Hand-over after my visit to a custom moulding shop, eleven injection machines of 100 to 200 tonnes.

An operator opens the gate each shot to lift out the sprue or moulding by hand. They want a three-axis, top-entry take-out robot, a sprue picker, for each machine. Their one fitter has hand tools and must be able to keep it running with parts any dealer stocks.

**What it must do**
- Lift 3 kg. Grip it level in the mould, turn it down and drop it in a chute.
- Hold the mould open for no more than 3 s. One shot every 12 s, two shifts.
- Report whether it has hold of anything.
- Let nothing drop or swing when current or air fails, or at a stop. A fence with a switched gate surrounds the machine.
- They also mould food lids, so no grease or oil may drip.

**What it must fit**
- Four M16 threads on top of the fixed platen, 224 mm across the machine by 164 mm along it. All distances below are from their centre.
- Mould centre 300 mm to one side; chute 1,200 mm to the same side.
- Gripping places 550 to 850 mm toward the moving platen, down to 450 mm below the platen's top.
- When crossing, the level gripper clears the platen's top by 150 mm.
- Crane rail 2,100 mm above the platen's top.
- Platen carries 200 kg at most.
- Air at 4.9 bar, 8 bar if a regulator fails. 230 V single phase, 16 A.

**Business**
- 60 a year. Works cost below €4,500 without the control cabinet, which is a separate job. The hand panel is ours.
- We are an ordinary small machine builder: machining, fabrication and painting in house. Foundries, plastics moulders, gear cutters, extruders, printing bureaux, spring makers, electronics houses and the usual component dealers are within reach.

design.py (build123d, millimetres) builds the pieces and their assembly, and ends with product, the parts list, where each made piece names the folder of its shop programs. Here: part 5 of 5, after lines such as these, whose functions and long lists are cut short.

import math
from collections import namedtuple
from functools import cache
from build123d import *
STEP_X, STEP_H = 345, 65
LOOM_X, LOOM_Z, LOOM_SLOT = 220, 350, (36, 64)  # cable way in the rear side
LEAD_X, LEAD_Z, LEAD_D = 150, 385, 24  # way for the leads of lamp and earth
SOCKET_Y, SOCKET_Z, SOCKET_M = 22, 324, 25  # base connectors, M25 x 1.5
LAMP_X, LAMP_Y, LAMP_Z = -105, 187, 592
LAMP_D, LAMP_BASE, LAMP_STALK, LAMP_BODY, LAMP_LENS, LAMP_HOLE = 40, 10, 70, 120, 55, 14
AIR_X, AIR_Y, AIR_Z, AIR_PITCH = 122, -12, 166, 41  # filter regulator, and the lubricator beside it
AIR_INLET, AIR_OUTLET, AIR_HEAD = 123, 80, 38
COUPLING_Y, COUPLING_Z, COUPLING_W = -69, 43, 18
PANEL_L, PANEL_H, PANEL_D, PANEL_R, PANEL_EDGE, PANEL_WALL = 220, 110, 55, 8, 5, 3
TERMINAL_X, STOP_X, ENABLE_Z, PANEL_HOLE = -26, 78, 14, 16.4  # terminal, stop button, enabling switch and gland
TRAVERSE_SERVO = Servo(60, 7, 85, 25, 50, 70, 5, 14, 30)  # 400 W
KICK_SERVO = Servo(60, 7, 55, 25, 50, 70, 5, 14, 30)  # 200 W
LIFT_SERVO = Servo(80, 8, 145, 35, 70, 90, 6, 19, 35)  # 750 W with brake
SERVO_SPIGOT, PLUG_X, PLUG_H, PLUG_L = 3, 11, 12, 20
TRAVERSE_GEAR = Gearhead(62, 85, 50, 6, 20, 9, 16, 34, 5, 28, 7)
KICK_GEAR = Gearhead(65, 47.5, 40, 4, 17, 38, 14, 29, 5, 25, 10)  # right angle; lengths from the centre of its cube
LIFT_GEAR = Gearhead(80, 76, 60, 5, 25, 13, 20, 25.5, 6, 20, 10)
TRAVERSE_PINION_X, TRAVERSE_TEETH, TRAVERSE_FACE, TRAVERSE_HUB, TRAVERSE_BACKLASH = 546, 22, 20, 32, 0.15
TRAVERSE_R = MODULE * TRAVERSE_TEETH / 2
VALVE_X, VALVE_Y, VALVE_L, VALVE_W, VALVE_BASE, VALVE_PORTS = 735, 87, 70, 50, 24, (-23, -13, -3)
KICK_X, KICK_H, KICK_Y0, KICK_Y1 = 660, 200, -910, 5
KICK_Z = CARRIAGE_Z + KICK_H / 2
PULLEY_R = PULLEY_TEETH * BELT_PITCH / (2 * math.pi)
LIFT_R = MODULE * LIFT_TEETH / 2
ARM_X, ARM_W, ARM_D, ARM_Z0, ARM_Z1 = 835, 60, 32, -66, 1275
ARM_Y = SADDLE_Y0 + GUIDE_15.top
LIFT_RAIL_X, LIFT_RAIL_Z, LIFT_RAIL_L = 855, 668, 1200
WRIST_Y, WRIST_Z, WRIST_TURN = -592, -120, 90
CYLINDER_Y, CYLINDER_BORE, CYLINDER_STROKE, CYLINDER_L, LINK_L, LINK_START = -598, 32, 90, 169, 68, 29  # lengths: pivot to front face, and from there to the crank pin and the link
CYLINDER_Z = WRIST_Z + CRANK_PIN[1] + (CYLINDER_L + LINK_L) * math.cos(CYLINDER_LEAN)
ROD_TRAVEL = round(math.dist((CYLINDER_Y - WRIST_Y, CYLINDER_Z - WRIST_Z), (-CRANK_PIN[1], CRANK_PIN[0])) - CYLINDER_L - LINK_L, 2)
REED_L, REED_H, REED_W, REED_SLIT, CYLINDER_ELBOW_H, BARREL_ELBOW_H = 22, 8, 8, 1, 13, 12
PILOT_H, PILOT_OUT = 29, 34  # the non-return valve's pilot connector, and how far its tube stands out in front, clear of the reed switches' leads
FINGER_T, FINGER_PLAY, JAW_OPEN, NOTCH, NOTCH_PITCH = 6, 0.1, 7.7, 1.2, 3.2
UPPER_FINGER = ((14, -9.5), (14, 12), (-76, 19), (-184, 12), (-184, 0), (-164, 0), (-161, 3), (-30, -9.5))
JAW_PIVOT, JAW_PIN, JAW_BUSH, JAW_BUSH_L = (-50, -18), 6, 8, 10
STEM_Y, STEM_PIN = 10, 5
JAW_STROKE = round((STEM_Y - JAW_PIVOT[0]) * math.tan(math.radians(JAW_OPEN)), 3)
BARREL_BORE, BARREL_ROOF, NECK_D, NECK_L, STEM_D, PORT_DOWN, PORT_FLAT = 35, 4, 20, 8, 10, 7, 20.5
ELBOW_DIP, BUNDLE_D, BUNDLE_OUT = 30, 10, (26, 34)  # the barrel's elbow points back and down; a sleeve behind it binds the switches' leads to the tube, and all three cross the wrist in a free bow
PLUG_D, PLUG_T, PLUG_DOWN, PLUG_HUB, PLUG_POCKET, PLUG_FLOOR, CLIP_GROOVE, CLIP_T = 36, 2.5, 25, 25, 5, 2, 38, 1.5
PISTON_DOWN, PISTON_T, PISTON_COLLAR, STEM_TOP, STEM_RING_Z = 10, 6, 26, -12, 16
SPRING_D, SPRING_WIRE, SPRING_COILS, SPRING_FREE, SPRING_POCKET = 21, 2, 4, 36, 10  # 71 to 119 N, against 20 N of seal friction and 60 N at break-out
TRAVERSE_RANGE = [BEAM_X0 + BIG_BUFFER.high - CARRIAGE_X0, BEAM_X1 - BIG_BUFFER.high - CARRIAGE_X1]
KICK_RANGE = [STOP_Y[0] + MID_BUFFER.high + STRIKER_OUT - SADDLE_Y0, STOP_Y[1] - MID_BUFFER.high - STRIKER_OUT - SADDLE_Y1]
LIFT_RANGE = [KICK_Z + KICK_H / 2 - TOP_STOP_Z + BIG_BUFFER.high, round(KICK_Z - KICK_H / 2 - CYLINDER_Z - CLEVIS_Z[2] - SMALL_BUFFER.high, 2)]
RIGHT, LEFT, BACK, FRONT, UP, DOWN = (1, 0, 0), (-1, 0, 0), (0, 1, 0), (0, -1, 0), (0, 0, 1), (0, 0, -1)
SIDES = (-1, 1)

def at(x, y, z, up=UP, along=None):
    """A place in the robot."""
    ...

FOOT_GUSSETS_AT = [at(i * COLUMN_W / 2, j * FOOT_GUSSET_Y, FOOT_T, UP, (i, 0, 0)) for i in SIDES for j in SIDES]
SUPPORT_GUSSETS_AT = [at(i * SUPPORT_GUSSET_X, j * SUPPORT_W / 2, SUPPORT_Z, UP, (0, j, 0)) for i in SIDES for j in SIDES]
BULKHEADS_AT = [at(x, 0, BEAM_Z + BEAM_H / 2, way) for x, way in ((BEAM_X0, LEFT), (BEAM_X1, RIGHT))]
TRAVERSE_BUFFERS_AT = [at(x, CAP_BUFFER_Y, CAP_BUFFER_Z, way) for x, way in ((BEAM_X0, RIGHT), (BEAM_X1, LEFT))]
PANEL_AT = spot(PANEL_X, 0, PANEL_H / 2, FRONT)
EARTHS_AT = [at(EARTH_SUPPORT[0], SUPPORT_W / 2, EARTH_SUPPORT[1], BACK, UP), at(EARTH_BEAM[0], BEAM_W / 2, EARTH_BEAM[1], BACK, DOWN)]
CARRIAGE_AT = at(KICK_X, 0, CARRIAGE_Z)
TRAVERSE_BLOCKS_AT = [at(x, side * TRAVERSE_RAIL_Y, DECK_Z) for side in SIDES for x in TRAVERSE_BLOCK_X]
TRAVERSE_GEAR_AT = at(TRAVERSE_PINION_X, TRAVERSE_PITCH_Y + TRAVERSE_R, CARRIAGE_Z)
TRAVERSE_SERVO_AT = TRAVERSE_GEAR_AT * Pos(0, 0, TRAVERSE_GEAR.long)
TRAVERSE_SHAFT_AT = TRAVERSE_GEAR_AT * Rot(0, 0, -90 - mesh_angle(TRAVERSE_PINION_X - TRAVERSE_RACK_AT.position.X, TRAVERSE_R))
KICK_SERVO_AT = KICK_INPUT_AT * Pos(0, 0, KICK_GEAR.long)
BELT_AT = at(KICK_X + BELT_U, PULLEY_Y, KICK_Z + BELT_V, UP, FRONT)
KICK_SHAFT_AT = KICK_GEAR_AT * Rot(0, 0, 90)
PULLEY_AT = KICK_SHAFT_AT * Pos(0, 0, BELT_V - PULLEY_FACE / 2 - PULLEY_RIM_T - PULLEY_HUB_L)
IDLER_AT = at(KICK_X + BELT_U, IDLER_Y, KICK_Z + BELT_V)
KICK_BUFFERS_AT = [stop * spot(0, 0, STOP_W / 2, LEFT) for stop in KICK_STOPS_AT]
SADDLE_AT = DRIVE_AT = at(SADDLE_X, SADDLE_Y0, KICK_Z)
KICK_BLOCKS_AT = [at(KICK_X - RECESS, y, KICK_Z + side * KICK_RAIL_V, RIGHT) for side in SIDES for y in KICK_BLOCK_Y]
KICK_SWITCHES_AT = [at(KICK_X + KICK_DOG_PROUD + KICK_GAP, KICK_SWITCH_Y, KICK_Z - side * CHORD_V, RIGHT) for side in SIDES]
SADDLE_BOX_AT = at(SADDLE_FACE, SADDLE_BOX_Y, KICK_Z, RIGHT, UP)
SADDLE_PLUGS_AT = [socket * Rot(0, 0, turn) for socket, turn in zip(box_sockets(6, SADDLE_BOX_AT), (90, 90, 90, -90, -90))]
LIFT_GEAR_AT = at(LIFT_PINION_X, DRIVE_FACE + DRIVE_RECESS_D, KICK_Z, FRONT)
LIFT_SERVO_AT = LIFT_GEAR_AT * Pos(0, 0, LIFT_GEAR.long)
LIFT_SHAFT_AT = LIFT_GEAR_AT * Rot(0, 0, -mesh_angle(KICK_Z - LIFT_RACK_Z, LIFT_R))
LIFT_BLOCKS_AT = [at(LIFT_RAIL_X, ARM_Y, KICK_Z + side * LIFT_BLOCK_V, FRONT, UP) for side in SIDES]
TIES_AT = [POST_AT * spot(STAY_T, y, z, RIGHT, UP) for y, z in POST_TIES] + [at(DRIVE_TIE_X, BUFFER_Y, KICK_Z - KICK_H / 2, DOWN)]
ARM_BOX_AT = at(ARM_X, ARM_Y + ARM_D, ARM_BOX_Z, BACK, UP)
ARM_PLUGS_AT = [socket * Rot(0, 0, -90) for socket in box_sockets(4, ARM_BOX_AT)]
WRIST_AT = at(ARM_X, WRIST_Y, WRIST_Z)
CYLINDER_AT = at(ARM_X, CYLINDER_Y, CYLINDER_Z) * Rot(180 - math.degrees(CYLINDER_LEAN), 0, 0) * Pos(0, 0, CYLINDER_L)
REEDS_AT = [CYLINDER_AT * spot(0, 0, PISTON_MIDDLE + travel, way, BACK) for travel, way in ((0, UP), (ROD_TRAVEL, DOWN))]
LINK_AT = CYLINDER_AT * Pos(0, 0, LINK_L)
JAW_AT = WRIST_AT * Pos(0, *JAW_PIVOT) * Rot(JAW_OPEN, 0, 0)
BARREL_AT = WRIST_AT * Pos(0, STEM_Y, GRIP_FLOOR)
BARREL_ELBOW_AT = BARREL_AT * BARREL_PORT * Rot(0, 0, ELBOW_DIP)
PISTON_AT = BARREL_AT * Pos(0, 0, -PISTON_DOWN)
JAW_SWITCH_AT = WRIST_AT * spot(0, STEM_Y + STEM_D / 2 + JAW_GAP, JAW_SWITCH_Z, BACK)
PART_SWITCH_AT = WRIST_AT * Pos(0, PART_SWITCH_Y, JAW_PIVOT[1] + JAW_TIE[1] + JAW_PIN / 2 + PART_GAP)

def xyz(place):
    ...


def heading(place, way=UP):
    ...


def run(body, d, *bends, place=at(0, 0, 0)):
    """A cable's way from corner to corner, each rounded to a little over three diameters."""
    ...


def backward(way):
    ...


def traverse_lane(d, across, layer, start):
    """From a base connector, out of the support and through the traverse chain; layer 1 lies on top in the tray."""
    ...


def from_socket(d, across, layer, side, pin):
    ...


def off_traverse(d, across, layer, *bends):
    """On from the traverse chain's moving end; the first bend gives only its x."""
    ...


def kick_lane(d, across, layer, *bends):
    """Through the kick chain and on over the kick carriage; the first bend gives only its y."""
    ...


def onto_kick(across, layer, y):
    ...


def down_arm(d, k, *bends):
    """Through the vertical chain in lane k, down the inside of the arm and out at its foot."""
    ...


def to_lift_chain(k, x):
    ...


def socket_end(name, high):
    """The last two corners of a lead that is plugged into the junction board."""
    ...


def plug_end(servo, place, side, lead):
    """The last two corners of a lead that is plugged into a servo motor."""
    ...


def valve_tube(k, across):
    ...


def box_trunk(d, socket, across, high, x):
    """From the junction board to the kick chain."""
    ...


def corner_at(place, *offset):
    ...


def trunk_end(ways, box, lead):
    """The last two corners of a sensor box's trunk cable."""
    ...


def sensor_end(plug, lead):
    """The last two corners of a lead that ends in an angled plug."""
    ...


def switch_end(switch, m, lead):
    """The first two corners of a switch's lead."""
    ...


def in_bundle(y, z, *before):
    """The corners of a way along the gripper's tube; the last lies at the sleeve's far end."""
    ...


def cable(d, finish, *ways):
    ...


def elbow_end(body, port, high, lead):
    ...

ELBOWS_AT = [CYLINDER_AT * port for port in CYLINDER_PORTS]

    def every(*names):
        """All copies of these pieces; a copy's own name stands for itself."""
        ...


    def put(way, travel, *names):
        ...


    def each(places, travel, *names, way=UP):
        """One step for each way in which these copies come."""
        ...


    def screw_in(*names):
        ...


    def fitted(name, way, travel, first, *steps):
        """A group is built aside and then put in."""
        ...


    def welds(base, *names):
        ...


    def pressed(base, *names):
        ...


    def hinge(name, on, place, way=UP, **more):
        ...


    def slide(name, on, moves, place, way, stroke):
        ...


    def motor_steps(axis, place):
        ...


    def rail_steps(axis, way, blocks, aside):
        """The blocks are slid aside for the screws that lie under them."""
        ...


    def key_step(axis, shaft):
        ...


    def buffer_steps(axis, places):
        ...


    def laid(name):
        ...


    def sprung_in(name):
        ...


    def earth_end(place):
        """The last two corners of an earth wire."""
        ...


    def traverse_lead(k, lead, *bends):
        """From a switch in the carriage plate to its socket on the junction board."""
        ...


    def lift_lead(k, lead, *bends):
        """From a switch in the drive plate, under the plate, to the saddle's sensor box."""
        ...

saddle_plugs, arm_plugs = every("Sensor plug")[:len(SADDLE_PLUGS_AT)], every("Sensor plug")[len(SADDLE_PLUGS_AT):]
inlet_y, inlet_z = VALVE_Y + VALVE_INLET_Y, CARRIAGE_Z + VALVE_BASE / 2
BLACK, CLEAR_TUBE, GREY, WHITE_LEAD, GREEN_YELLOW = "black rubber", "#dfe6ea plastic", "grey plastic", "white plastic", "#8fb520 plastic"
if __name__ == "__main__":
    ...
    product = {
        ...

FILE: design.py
        "joins": [  # all welds are MIG fillet and butt welds
            *welds("Column-1", "Foot", "Flange-1", "Foot gusset"), *welds("Foot-1", "Foot gusset"),
            *welds("Flange-2", "Front side", "Rear side", "Support end", "Support gusset"), *welds("Front side-1", "Belly", "Support end", "Support top", "Support gusset-1", "Support gusset-3"),
            *welds("Rear side-1", "Belly", "Support end", "Support top", "Support gusset-2", "Support gusset-4"), *welds("Beam-1", "Rail strip", "Rack strip", "Bulkhead"), *welds("Mast-1", "Guide band"),
            *pressed("Carriage plate-1", "Root dowel"), *pressed("Drive plate-1", "Drive dowel"), *pressed("Idler-1", "Idler bearing outer ring"), *pressed("Idler yoke-1", "Idler pin"),
            *pressed("Clevis-1", "Clevis pin"), *pressed("Wrist fork-1", "Wrist bush"), *pressed("Wrist link-1", "Link bush"), *pressed("Gripper body-1", "Wrist pin", "Crank pin", "Jaw bush"),
            *pressed("Jaw pin-1", "Lower finger"), *pressed("Jaw tie-1", "Lower finger"), *pressed("Piston-1", "Stem pin"), *pressed("Top stop-1", "Top stop dowel"), *pressed("Panel box-1", "Panel insert"),
            *[[band, "Wrist cylinder-1", "clamp"] for band in every("Wrist switch")]],
        "joints": [
            slide("traverse", "frame", "carriage", CARRIAGE_AT, RIGHT, TRAVERSE_RANGE),
            hinge("traverse pinion", "carriage", TRAVERSE_GEAR_AT), hinge("traverse rotor", "carriage", TRAVERSE_SERVO_AT),
            slide("kick", "carriage", "saddle", SADDLE_AT, BACK, KICK_RANGE),
            hinge("pulley", "carriage", BELT_AT), hinge("kick rotor", "carriage", KICK_SERVO_AT), hinge("idler", "carriage", IDLER_AT),
            slide("lift", "saddle", "arm", at(LIFT_RAIL_X, ARM_Y, KICK_Z), UP, LIFT_RANGE),
            hinge("lift pinion", "saddle", LIFT_GEAR_AT), hinge("lift rotor", "saddle", LIFT_SERVO_AT),
            hinge("wrist", "arm", WRIST_AT, RIGHT, moves="gripper", range=[0, WRIST_TURN]),
            hinge("cylinder", "arm", at(ARM_X, CYLINDER_Y, CYLINDER_Z), RIGHT, range=[-2, 9]),
            slide("rod", "cylinder", "rod", CYLINDER_AT, UP, [0, ROD_TRAVEL]),
            hinge("grip", "gripper", JAW_AT, LEFT, moves="jaw", range=[0, JAW_OPEN]),
            slide("piston", "gripper", "piston", PISTON_AT, DOWN, [0, JAW_STROKE])],
        "stops": [
            *[{"joint": "traverse", "at": end, "between": ["Carriage plate-1", buffer]} for end, buffer in zip(TRAVERSE_RANGE, every("Traverse buffer"))],
            *[{"joint": "kick", "at": end, "between": ["Striker-1", buffer]} for end, buffer in zip(KICK_RANGE, every("Kick buffer"))],
            {"joint": "lift", "at": LIFT_RANGE[0], "between": ["Drive plate-1", "Arm buffer-1"]}, {"joint": "lift", "at": LIFT_RANGE[1], "between": ["Clevis-1", "Lift buffer-1"]},
            {"joint": "wrist", "at": 0, "between": ["Wrist cylinder rod-1", "Wrist cylinder-1"]}, {"joint": "wrist", "at": WRIST_TURN, "between": ["Gripper body-1", "Wrist stop pad-1"]},
            {"joint": "piston", "at": JAW_STROKE, "between": ["Lower finger-1", "Upper finger-1"]}, {"joint": "piston", "at": 0, "between": ["Piston-1", "Barrel-1"]}],
        "loops": [
            {"between": ["rod", "gripper"], "at": xyz(LINK_AT), "axis": list(RIGHT)},
            {"between": ["jaw", "piston"], "type": "slot", "at": xyz(WRIST_AT * Pos(0, STEM_Y, JAW_PIVOT[1])), "axis": list(RIGHT), "along": list(BACK)}],
        "couples": [
            {"follows": "traverse pinion", "drive": "traverse", "ratio": -math.degrees(1 / TRAVERSE_R), "between": ["Traverse pinion-1", "Traverse rack-1"]},
            # The belt draws the saddle 150 mm for each turn of the pulley.
            {"follows": "pulley", "drive": "kick", "ratio": math.degrees(1 / PULLEY_R), "between": ["Pulley-1", "Belt clamp-1"], "belt": "Belt-1"},
            {"follows": "idler", "drive": "pulley", "between": ["Idler-1", "Pulley-1"], "belt": "Belt-1"},
            {"follows": "lift pinion", "drive": "lift", "ratio": math.degrees(1 / LIFT_R), "between": ["Lift pinion-1", "Lift rack-1"]},
            *[{"follows": axis.lower() + " rotor", "drive": output, "ratio": gear.ratio, "between": [axis + " gear input-1", axis + " gear output-1"], "unit": True}
              for axis, output, gear in (("Traverse", "traverse pinion", TRAVERSE_GEAR), ("Kick", "pulley", KICK_GEAR), ("Lift", "lift pinion", LIFT_GEAR))]],
        "slings": [["Traverse chain-1", "frame", "carriage"], ["Kick chain-1", "carriage", "saddle"], ["Lift chain-1", "saddle", "arm"]],
        "springs": [{"copy": "Return spring-1", "from": ["gripper", xyz(BARREL_AT * Pos(0, 0, -PLUG_DOWN - PLUG_POCKET))], "to": ["piston", xyz(PISTON_AT * Pos(0, 0, SPRING_POCKET - PISTON_T))]}],
        # Servos: rated torque times ratio times 0.95 over the pitch radius. The drives limit the traverse's peak to twice that, the kick's and the lift's to 1.5 times, so that wrist and jaws keep their load.
        # Air at 0.49 MPa: with the fingers level, where 3 kg ask 6 N m at rest and 21 at the lift's peak, the wrist cylinder pulls 339 N on a lever of 66 mm; with the fingers down, where they ask none,
        # the lever is 27 mm, and it pushes 394 N against the stop screw. The piston gives 433 N, less spring and seals.
        "drives": [
            {"joint": "traverse", "by": ["Traverse motor-1", "Traverse rotor-1"], "rated": 380, "peak": 760, "speed": 985},
            {"joint": "kick", "by": ["Kick motor-1", "Kick rotor-1"], "rated": 250, "peak": 375, "speed": 750},
            {"joint": "lift", "by": ["Lift motor-1", "Lift rotor-1"], "rated": 350, "peak": 525, "speed": 1500, "brake": True},
            {"joint": "wrist", "by": ["Wrist cylinder-1", "Wrist cylinder rod-1"], "rated": 9, "peak": 22, "speed": 180},
            {"joint": "piston", "by": ["Barrel-1", "Piston-1"], "rated": 290, "peak": 290, "speed": 40}],
        "tools": [{"on": "Upper finger-1", "at": xyz(WRIST_AT * Pos(0, UPPER_FINGER[4][0] + 10, UPPER_FINGER[4][1])), "payload_kg": 3}],
        # Supply, all from the cabinet, which stands apart, through the two base connectors:
        #   230 V, 9 A feeds three servo drives. Each motor has a power lead with earth, 4 x 1 mm2 for 10 A, on the front connector, and an encoder lead on the rear one:
        #     traverse 400 W (2.6 A, 5.2 A peak), kick 200 W (1.6 A, 2.4 A peak), lift 750 W (5.1 A, 7.7 A peak, 4 x 1.5 mm2). The lift's lead has two more cores for the brake (24 V, 0.4 A, from its drive's brake relay).
        #     The cabinet has a 16 A breaker, and each drive trips on its motor's overload.
        #     Two earth wires of 2.5 mm2 run from the front connector to a screw each on support and beam; the carriages are earthed through their motors.
        #   24 V, 2 A from the cabinet's supply feeds hand panel, lamp and, by the twenty-core trunk, the junction board (fuse 1.1 A).
        #     The six limit switches go to their drives' own overtravel inputs, one for each way: traverse (J4, J5), kick and lift (saddle's sensor box, J6).
        #     PLC inputs: over the mould (J2), over the chute (J3), arm up (J6), pressure (J7), and from the arm's sensor box (J8) wrist level, wrist turned, jaws open and jaws empty.
        #     The arm may leave its upper place only over the chute, or over the open mould with the wrist level.
        #     A load is turned down only over the chute, with all three axes at a standstill, and they wait there until the jaws are open. PLC outputs: two coils each for wrist and grip (J7), lamp.
        #   The hand panel's lead plugs into the cabinet: 24 V, RS-485, and two contacts each of stop button and enabling switch.
        #     The stop button, the cabinet's own and the gate of the fence lie in the safety relay's chain: rails, racks and pinions are open. With the gate open, only the enabling switch allows jogging, at 250 mm/s.
        #     The relay stops the moulding machine, takes the 24 V off the valves' coils, and has the drives brake at their peak force, which takes under 0.1 s. After 0.3 s it drops their contactor and the lift's brake.
        #     Without mains each drive shorts its motor through its braking resistors.
        # Air at 0.49 MPa: coupling, hose, air unit, 8 mm tube to the valve island, three 4 mm tubes to wrist cylinder and gripper.
        #   A short tube leads from the wrist cylinder's rear port to the pilot of the non-return valve in its front port.
        "cables": [
            cable(7, BLACK, from_socket(7, 5.5, -1, -1, (-5, 3)), off_traverse(7, 5.5, -1, TRAVERSE_PINION_X + PLUG_X, (TRAVERSE_PINION_X + PLUG_X, 68, 690), plug_end(TRAVERSE_SERVO, TRAVERSE_SERVO_AT, 1, 0)[1])),
            cable(6, BLACK, from_socket(6, 16.5, -1, 1, (-5, -4)), off_traverse(6, 16.5, -1, TRAVERSE_PINION_X - PLUG_X + 12, (TRAVERSE_PINION_X - PLUG_X, 68, 690), plug_end(TRAVERSE_SERVO, TRAVERSE_SERVO_AT, -1, 0)[1])),
            cable(7, BLACK, from_socket(7, 5.5, 1, -1, (5, 3)), off_traverse(7, 5.5, 1, 575, (575, 102, 645), (665, 102, 652), *plug_end(KICK_SERVO, KICK_SERVO_AT, 1, 22))),
            cable(6, BLACK, from_socket(6, 16.5, 1, 1, (5, -4)), off_traverse(6, 16.5, 1, 566, (566, 110, 655), (640, 104, 680), *plug_end(KICK_SERVO, KICK_SERVO_AT, -1, 22))),
            cable(8, BLACK, from_socket(8, -16.5, -1, -1, (0, -5)), off_traverse(8, -16.5, -1, 581, (581, 136.5, 745), (611, 96, 786), onto_kick(-16.5, -1, 0)[1]),
                  kick_lane(8, -16.5, -1, -492, (728, -492, 835), (744, -620, 797), *plug_end(LIFT_SERVO, LIFT_SERVO_AT, -1, 70))),

            cable(6, BLACK, from_socket(6, -5.5, -1, 1, (-5, 4)), off_traverse(6, -5.5, -1, 583, (583, 147.5, 760), (611, 104, 799), onto_kick(-16.5, 1, 0)[1]),
                  kick_lane(6, -16.5, 1, -502, (722, -502, 828), (750, -620, 792), *plug_end(LIFT_SERVO, LIFT_SERVO_AT, 1, 70))),
            cable(20, BLACK, run("saddle", 20, (726, -506, 830), (746, -620, 795), (750, -752, 727))),  # conduit over the lift motor's leads
            cable(9, GREY, from_socket(9, -5.5, 1, 1, (5, 4)), off_traverse(9, -5.5, 1, 568, (568, 102, 614), (674, 102, 614), (674, -3, 628), *socket_end("J1", 628))),
            cable(8, BLACK, traverse_lane(8, -16.5, 1, [(AIR_X, AIR_Y + AIR_OUTLET, AIR_Z), (AIR_X, 136.5, AIR_Z), (AIR_X, 136.5, 395), (LOOM_X - 6.5, 136.5, 395)]),
                  off_traverse(8, -16.5, 1, 578, (578, 102, 598), (630, 102, inlet_z), (670, inlet_y, inlet_z), (VALVE_X - VALVE_L / 2 - 12, inlet_y, inlet_z))),
            cable(10, CLEAR_TUBE, run("frame", 10, (-99, COUPLING_Y - 24, COUPLING_Z), (-99, -122, COUPLING_Z), (-60, -165, 125), (AIR_X, -178, AIR_Z), (AIR_X, AIR_Y - AIR_INLET, AIR_Z))),
            cable(4, BLACK, valve_tube(0, -5.5), kick_lane(4, -5.5, -1, *to_lift_chain(0, 672)), down_arm(4, 0, (797, -512, 107), (797, -540, 104)), elbow_end("cylinder", ELBOWS_AT[1], CYLINDER_ELBOW_H, 6)),
            cable(4, BLACK, valve_tube(1, 5.5), kick_lane(4, 5.5, -1, *to_lift_chain(2, 684)), down_arm(4, 2, (790, -518, 113), (790, -545, 60), (790, -560, 5)), elbow_end("cylinder", ELBOWS_AT[0], CYLINDER_ELBOW_H, 6)),
            cable(4, BLACK, run("cylinder", 4, *[corner_at(ELBOWS_AT[k], -out, 0, high) for k, out, high in ((1, 12, CYLINDER_ELBOW_H), (1, PILOT_OUT, CYLINDER_ELBOW_H), (0, PILOT_OUT, PILOT_H), (0, 12, PILOT_H))])),
            cable(4, CLEAR_TUBE, valve_tube(2, 16.5), kick_lane(4, 16.5, -1, *to_lift_chain(3, 690)), down_arm(4, 3, (845, -512, 40), (845, -500, -20), (838, -495, -45)),
                  backward(run("gripper", 4, *in_bundle(0, 0, 12)))),
            cable(4.5, GREY, box_trunk(4.5, "J8", 16.5, 717, 746), kick_lane(4.5, 16.5, 1, *to_lift_chain(1, 696)), down_arm(4.5, 1, (836, -510, 68), *trunk_end(4, ARM_BOX_AT, 14))),
            cable(18, BLACK, run("arm", 18, (838, -511, 98), (839, -511, 62))),  # sleeve over the gripper's tube and the trunk
            cable(BUNDLE_D, GREY, run("gripper", BUNDLE_D, *in_bundle(0, 1.5, BUNDLE_OUT[0]))),  # sleeve over the gripper's tube and leads
            cable(2.5, WHITE_LEAD, run("gripper", 2.5, *switch_end(PART_SWITCH_AT, 5, 22), corner_at(WRIST_AT, -28, -85, 27), corner_at(BARREL_ELBOW_AT, -8, 0, 22), *in_bundle(0, 4)),
                  run("arm", 2.5, (793, -510, -38), *sensor_end(ARM_PLUGS_AT[1], 22))),
            cable(2.5, WHITE_LEAD, run("gripper", 2.5, *switch_end(JAW_SWITCH_AT, 5, 12), *in_bundle(-3.5, 0, 21)), run("arm", 2.5, (804, -508, -49), *sensor_end(ARM_PLUGS_AT[0], 13))),
            *[cable(3, GREY, run("cylinder", 3, *[corner_at(reed, *bend) for bend in ((20.8, 0, 15), (20.8, 0, 30), (20.8, side * 34, 34), (-5, side * 38, 34))]), run("arm", 3, (796, -570, z), (796, -535, z), *sensor_end(plug, 21)))
              for reed, side, z, plug in zip(REEDS_AT, (1, -1), (45, 25), ARM_PLUGS_AT[:1:-1])],
            cable(6, GREY, box_trunk(6, "J6", 5.5, 711, 740), kick_lane(6, 5.5, 1, -432, (691, -432, 840), *trunk_end(6, SADDLE_BOX_AT, 40))),
            *[cable(4, GREY, run("saddle", 4, *switch_end(switch, 12, 23), *sensor_end(plug, 24))) for switch, plug in zip(KICK_SWITCHES_AT, SADDLE_PLUGS_AT[:2:-1])],
            lift_lead(0, 14, (795, -655, 580)), lift_lead(1, 22, (800, -660, 740), (796, -662, 600)), lift_lead(2, 18, (798, -658, 590)),
            traverse_lead(0, 28, (584, -44, 615), (584, 46, 603), (682, 46, 603), (706, -4, 600)), traverse_lead(1, 20, (748, -12, 607)),
            traverse_lead(2, 27, (692, -10, 614)), traverse_lead(3, 16, (584, -26, 603), (584, 39, 595), (670, 39, 595), (679, -59, 604)),
            cable(5, GREY, run("carriage", 5, (VALVE_X + 16, VALVE_Y - VALVE_W / 2, 620), (VALVE_X + 16, 30, 620), (745, -25, 620), *socket_end("J7", 620))),
            cable(7, GREY, run("frame", 7, (STOP_X + 10, 0, PANEL_D / 2), (PANEL_L / 2 + 70, 0, PANEL_D / 2), (PANEL_L / 2 + 110, 11 - PANEL_H / 2, 30), (PANEL_L / 2 + 110, 11 - PANEL_H / 2, 80), place=PANEL_AT)),
            *[cable(4, GREY, run("frame", 4, *start, (40, y, 8), (STOP_X - 9, y, 14), place=PANEL_AT)) for start, y in ((((TERMINAL_X, 0, 27), (TERMINAL_X, 0, 8)), 0), (((24 - PANEL_L / 2, 0, ENABLE_Z), (-65, 0, ENABLE_Z), (-30, -10, 8)), -10))],
            cable(5, GREY, run("frame", 5, (STEP_X - 10, SOCKET_Y + 6, SOCKET_Z), (300, SOCKET_Y + 8, 345), (250, SOCKET_Y + 8, LEAD_Z + 6), (LEAD_X, SOCKET_Y + 8, LEAD_Z + 6), (LEAD_X, 88, LEAD_Z + 6),
                               (LAMP_X, 88, LEAD_Z + 6), (LAMP_X, LAMP_Y, LEAD_Z + 6), (LAMP_X, LAMP_Y, LAMP_Z + LAMP_STALK))),
            *[cable(3.5, GREEN_YELLOW, run("frame", 3.5, (STEP_X - 10, 6 * side - SOCKET_Y, SOCKET_Z + 8), (300, 6 * side - SOCKET_Y, 345), (250, 6 * side, LEAD_Z + 1), (LEAD_X + 6 * side, 6 * side, LEAD_Z + 1),
                                           (LEAD_X + 6 * side, y, LEAD_Z + 1), *earth_end(place))) for side, y, place in zip(SIDES, (72, 103), EARTHS_AT)]],
        "order": [
            {"put": every("Foot")}, put(UP, 30, "Column"), *each(FOOT_GUSSETS_AT, 45, "Foot gusset", way=RIGHT), put(UP, 30, "Flange-1"),
            *fitted("support", UP, 30, ["Flange-2"], put(UP, 30, "Front side"), put(UP, 130, "Belly"), put(LEFT, 30, "Support end"), put(BACK, 70, "Rear side"),
                    *each(SUPPORT_GUSSETS_AT, 65, "Support gusset", way=RIGHT), put(UP, 30, "Support top")),
            put(UP, 10, *every("Flange washer")[:4]), *screw_in("Flange bolt"), put(DOWN, 30, *every("Flange washer")[4:]), put(DOWN, 30, "Flange nut"),
            *[{"put": every("Platen screw")[k::2], "path": [[0, 0, 45], [0, 80 * side, 0]]} for k, side in enumerate(SIDES)],
            *fitted("beam", UP, 30, ["Beam"], put(UP, 20, "Rail strip", "Rack strip"), *each(BULKHEADS_AT, 20, "Bulkhead")), put(UP, 115, "Beam screw"),
            *rail_steps("Traverse", UP, TRAVERSE_BLOCKS_AT, [-300, 0, 0]), put(UP, 40, "Traverse rack"), *screw_in("Traverse rack screw"), put(UP, 40, "Dog"), *screw_in("Dog screw"),
            put(LEFT, 20, "Left end cap"), put(RIGHT, 20, "Right end cap"), *screw_in("End cap screw"), *buffer_steps("Traverse", TRAVERSE_BUFFERS_AT),
            *fitted("carriage", UP, 30, ["Carriage plate"], put(UP, 15, "Root dowel"), put(UP, 15, "Root plate"), *screw_in("Root screw")), *screw_in("Traverse block screw"),
            *fitted("kick drive", BACK, 110, ["Kick gearbox", "Kick gear input", "Kick gear output"], key_step("Kick", KICK_SHAFT_AT), put(DOWN, 35, "Pulley"),
                    put(heading(PULLEY_AT, RIGHT), 12, "Pulley set screw-1"), put(heading(PULLEY_AT, BACK), 12, "Pulley set screw-2"), *motor_steps("Kick", KICK_SERVO_AT)), *screw_in("Kick gear screw"),
            put(UP, 40, "Cleat"), *screw_in("Cleat foot screw"),
            *fitted("kick beam", FRONT, 120, ["Kick beam"], put(FRONT, KICK_Y1 - KICK_Y0, "Slot nut"), put(FRONT, KICK_Y1 - KICK_Y0, "Kick dog"), put(RIGHT, 15, "Kick dog screw"),
                    *rail_steps("Kick", RIGHT, KICK_BLOCKS_AT, [0, 240, 0]),
                    *[step for k, stop in enumerate(every("Kick stop"), 1) for step in fitted(f"stop {k}", RIGHT, 35, [stop], put(heading(KICK_BUFFERS_AT[k - 1]), 22, f"Kick buffer stud-{k}", f"Kick buffer-{k}"))],
                    *screw_in("Kick stop screw"), put(DOWN, 20, "Spine"), put(DOWN, 40, "Spine screw"), put(LEFT, 30, "Kick tray"), *screw_in("Kick tray screw"),
                    *fitted("kick end", FRONT, 90, ["Kick end plate"], *screw_in("Tension screw"), put(BACK, 25, "Tension nut"),
                            *fitted("idler yoke", BACK, 20, ["Idler yoke"],
                                    *fitted("idler", BACK, 40, ["Idler"], sprung_in("Idler circlip"), put(DOWN, 10, "Idler bearing outer ring-1", "Idler bearing inner ring-1"), put(UP, 12, "Idler shim"),
                                            put(UP, 10, "Idler bearing outer ring-2", "Idler bearing inner ring-2"), put(DOWN, 5, "Idler spacer-1"), put(UP, 5, "Idler spacer-2")),
                                    put(UP, 30, "Idler pin"))),
                    *screw_in("Kick end screw", "Kick tip screw")),
            *screw_in("Kick root screw", "Kick port screw", "Cleat screw"),
            *fitted("traverse drive", UP, 60, ["Traverse gearhead", "Traverse gear input", "Traverse gear output"], key_step("Traverse", TRAVERSE_SHAFT_AT), put(DOWN, 40, "Traverse pinion"),
                    put(heading(TRAVERSE_SHAFT_AT, RIGHT), 12, "Pinion set screw")),
            *screw_in("Traverse gear screw"), *motor_steps("Traverse", TRAVERSE_SERVO_AT), put(UP, 50, "Traverse switch", "Traverse limit switch"), put(UP, 20, "Traverse switch nut"),
            *fitted("belt joint", RIGHT, 40, ["Belt clamp"], put(RIGHT, 20, "Belt pad"), *screw_in("Belt joint screw")), laid("Belt"),  # the two screws are tightened once the belt's ends are in
            *fitted("saddle", RIGHT, 40, ["Saddle"], put(LEFT, 20, "Striker"), *screw_in("Striker screw")),
            *screw_in("Kick block screw", "Belt clamp screw"), put(RIGHT, 30, "Kick switch"), put(RIGHT, 40, "Kick switch nut"), put(RIGHT, 20, "Chain post"), *screw_in("Chain post screw"),
            put(RIGHT, 20, "Saddle sensor box"), put(RIGHT, 22, *every("Sensor box screw")[:2]), put(RIGHT, 10, *saddle_plugs),
            put(UP, 20, "Chain foot"), *screw_in("Chain foot screw"),
            *fitted("lift drive", FRONT, 70, ["Drive plate"], put(BACK, 15, "Drive dowel"), put(FRONT, 60, "Lift gearhead", "Lift gear input", "Lift gear output"), *screw_in("Lift gear screw"),
                    key_step("Lift", LIFT_SHAFT_AT), put(BACK, 35, "Lift pinion"), put(BACK, 10, "End washer"), *screw_in("Shaft screw"), put(DOWN, 15, "Lift buffer stud", "Lift buffer")),
            *screw_in("Drive plate screw"), *motor_steps("Lift", LIFT_SERVO_AT), *each(TIES_AT, 10, "Tie mount"), *screw_in("Tie mount screw"),
            *fitted("arm", RIGHT, 120, ["Arm"], put(BACK, 12, "Arm grommet"), *rail_steps("Lift", FRONT, LIFT_BLOCKS_AT, [0, 0, 240]), put(FRONT, 35, "Lift rack"), *screw_in("Lift rack screw"),
                    put(FRONT, 30, "Arm flag"), *screw_in("Arm flag screw"),
                    *fitted("top stop", FRONT, 50, ["Top stop"], put(BACK, 15, "Top stop dowel"), put(DOWN, 15, "Arm buffer stud", "Arm buffer")), *screw_in("Top stop screw"),
                    *fitted("mast", BACK, 20, ["Mast"], put(LEFT, 25, "Guide band")), *screw_in("Mast screw"),
                    put(FRONT, 50, "Clevis"), *screw_in("Clevis screw"), put(BACK, 20, "Arm sensor box"), put(BACK, 22, *every("Sensor box screw")[2:]), put(BACK, 10, *arm_plugs),
                    *fitted("wrist fork", DOWN, 20, ["Wrist fork"], put(RIGHT, 12, "Wrist bush-1"), put(LEFT, 12, "Wrist bush-2")), *screw_in("Wrist fork screw"),
                    *fitted("wrist stop", DOWN, 12, ["Wrist stop", "Wrist stop pad"], put(UP, 15, "Wrist stop nut")),
                    *fitted("gripper", DOWN, 40, ["Gripper body"], put(LEFT, 15, "Jaw bush-1"), put(RIGHT, 15, "Jaw bush-2"),
                            *fitted("barrel", DOWN, 30, ["Barrel"], *fitted("piston", DOWN, 60, ["Piston"], put(DOWN, 10, "Piston seal"), put(UP, 25, "Stem seal")),
                                    put(DOWN, 25, "Return spring"), put(DOWN, 15, "Barrel plug"), sprung_in("Barrel circlip")),
                            put(RIGHT, 10, "Barrel set screw"), put(LEFT, 10, "Barrel elbow"), put(BACK, 15, "Jaw switch"), put(BACK, 12, "Jaw switch nut"), put(UP, 15, "Part switch"), put(UP, 10, "Part switch nut"),
                            put(LEFT, 45, "Stem pin"), *fitted("jaw", LEFT, 45, ["Lower finger-1"], put(RIGHT, 10, "Jaw pin", "Jaw tie")), put(RIGHT, 15, "Lower finger-2"),
                            put(LEFT, 15, "Upper finger-1"), put(RIGHT, 15, "Upper finger-2"), *screw_in("Finger screw")),
                    put(LEFT, 65, "Wrist pin"),
                    *fitted("wrist cylinder", FRONT, 50, ["Wrist cylinder", "Wrist cylinder rod", "Wrist switch"], *screw_in("Wrist switch screw"), put(heading(ELBOWS_AT[0]), 10, "Non-return valve", "Cylinder tee"), put(heading(CYLINDER_AT), 25, "Rod nut"),
                            *fitted("wrist link", heading(CYLINDER_AT), 20, ["Wrist link"], put(RIGHT, 12, "Link bush"))),
                    put(LEFT, 40, "Clevis pin"), put(LEFT, 35, "Crank pin")),
            *screw_in("Lift block screw"), put(FRONT, 40, "Arm-up switch", "Lift limit switch"), put(FRONT, 20, "Arm-up switch nut", "Lift limit switch nut"),
            put(BACK, 20, "Traverse tray"), *screw_in("Traverse tray screw"), put(UP, 20, "Tow bracket"), *screw_in("Tow bracket screw"),
            laid("Traverse chain"), *screw_in("Chain anchor screw", "Traverse chain screw"), put(DOWN, 10, "Chain anchor nut"),
            laid("Kick chain"), *screw_in("Kick chain screw"), laid("Lift chain"), *screw_in("Lift chain screw"),
            put(RIGHT, 90, "Valve manifold", "Valve"), *screw_in("Valve screw"), put(UP, 10, "Standoff"), put(UP, 10, "Junction board"), *screw_in("Board screw"),
            put(BACK, 12, "Loom grommet", "Lead grommet"), put(RIGHT, 20, "Base socket", "Base plug", "Base plug boot"), put(BACK, 5, "Earth washer"), put(BACK, 5, "Earth lug"), *screw_in("Earth screw"),
            put(BACK, 10, "Hatch"), *screw_in("Hatch screw"),
            put(RIGHT, 50, "Air unit", "Air bowl", "Regulator collar", "Regulator knob", "Drip dome"), *screw_in("Air unit screw"), put(RIGHT, 12, "Pressure gauge"), put(LEFT, 50, "Air coupling"), *screw_in("Air coupling screw"),
            *fitted("lamp", BACK, 20, ["Lamp bracket"], put(UP, 10, "Lamp body", "Lamp lens"), *screw_in("Lamp screw")), *screw_in("Lamp bracket screw"),
            put(FRONT, 100, "Lift cover"), *screw_in("Lift cover screw"), put(UP, 215, "Hood"), *screw_in("Hood screw"),
            *fitted("panel", UP, 20, ["Panel box"], put(BACK, 10, "Panel insert"), put(RIGHT, 10, "Panel gland"), put(LEFT, 7, "Panel gland nut"), put(LEFT, 28, "Enabling switch"), put(RIGHT, 24, "Enabling switch nut"),
                    put(FRONT, 35, "Terminal", "Terminal keypad", "Terminal display"), *screw_in("Terminal screw"),
                    put(FRONT, 20, "Stop button body", "Stop button head"), put(BACK, 20, "Stop button nut"), put(BACK, 20, "Stop button contacts"), put(BACK, 10, "Panel back"), *screw_in("Panel screw")),
            put(UP, 20, "Panel plug")],
        "show": [
            {"move": {"lift": 355}, "seconds": 0.6}, {"move": {"traverse": -550}, "seconds": 0.9}, {"move": {"lift": -100}, "seconds": 0.7}, {"move": {"kick": -110}, "seconds": 0.4},
            {"move": {"piston": 5.5}, "seconds": 0.2}, {"move": {"kick": 200}, "seconds": 0.7}, {"move": {"lift": 355}, "seconds": 0.7}, {"move": {"traverse": 430}, "seconds": 1.6},
            {"move": {"lift": 100}, "seconds": 0.4}, {"move": {"wrist": 90}, "seconds": 0.8}, {"move": {"piston": 0}, "seconds": 0.2}, {"move": {"lift": 355}, "seconds": 0.4}, {"move": {"traverse": 0, "kick": 0, "wrist": 0}, "seconds": 0.8},
            {"move": {"lift": 0}, "seconds": 0.5}],
        "spec": {
            "grams": 160000,
            "loads": [{"in": "Barrel-1", "bar": 8}],
            "flows": [{"of": "air", "bar": 5, "in": xyz(BARREL_ELBOW_AT * Pos(10, 0, BARREL_ELBOW_H)), "out": xyz(BARREL_AT * Pos(0, (PISTON_COLLAR + BARREL_BORE) / 4, -PORT_DOWN)), "bore": 2}]},
    }
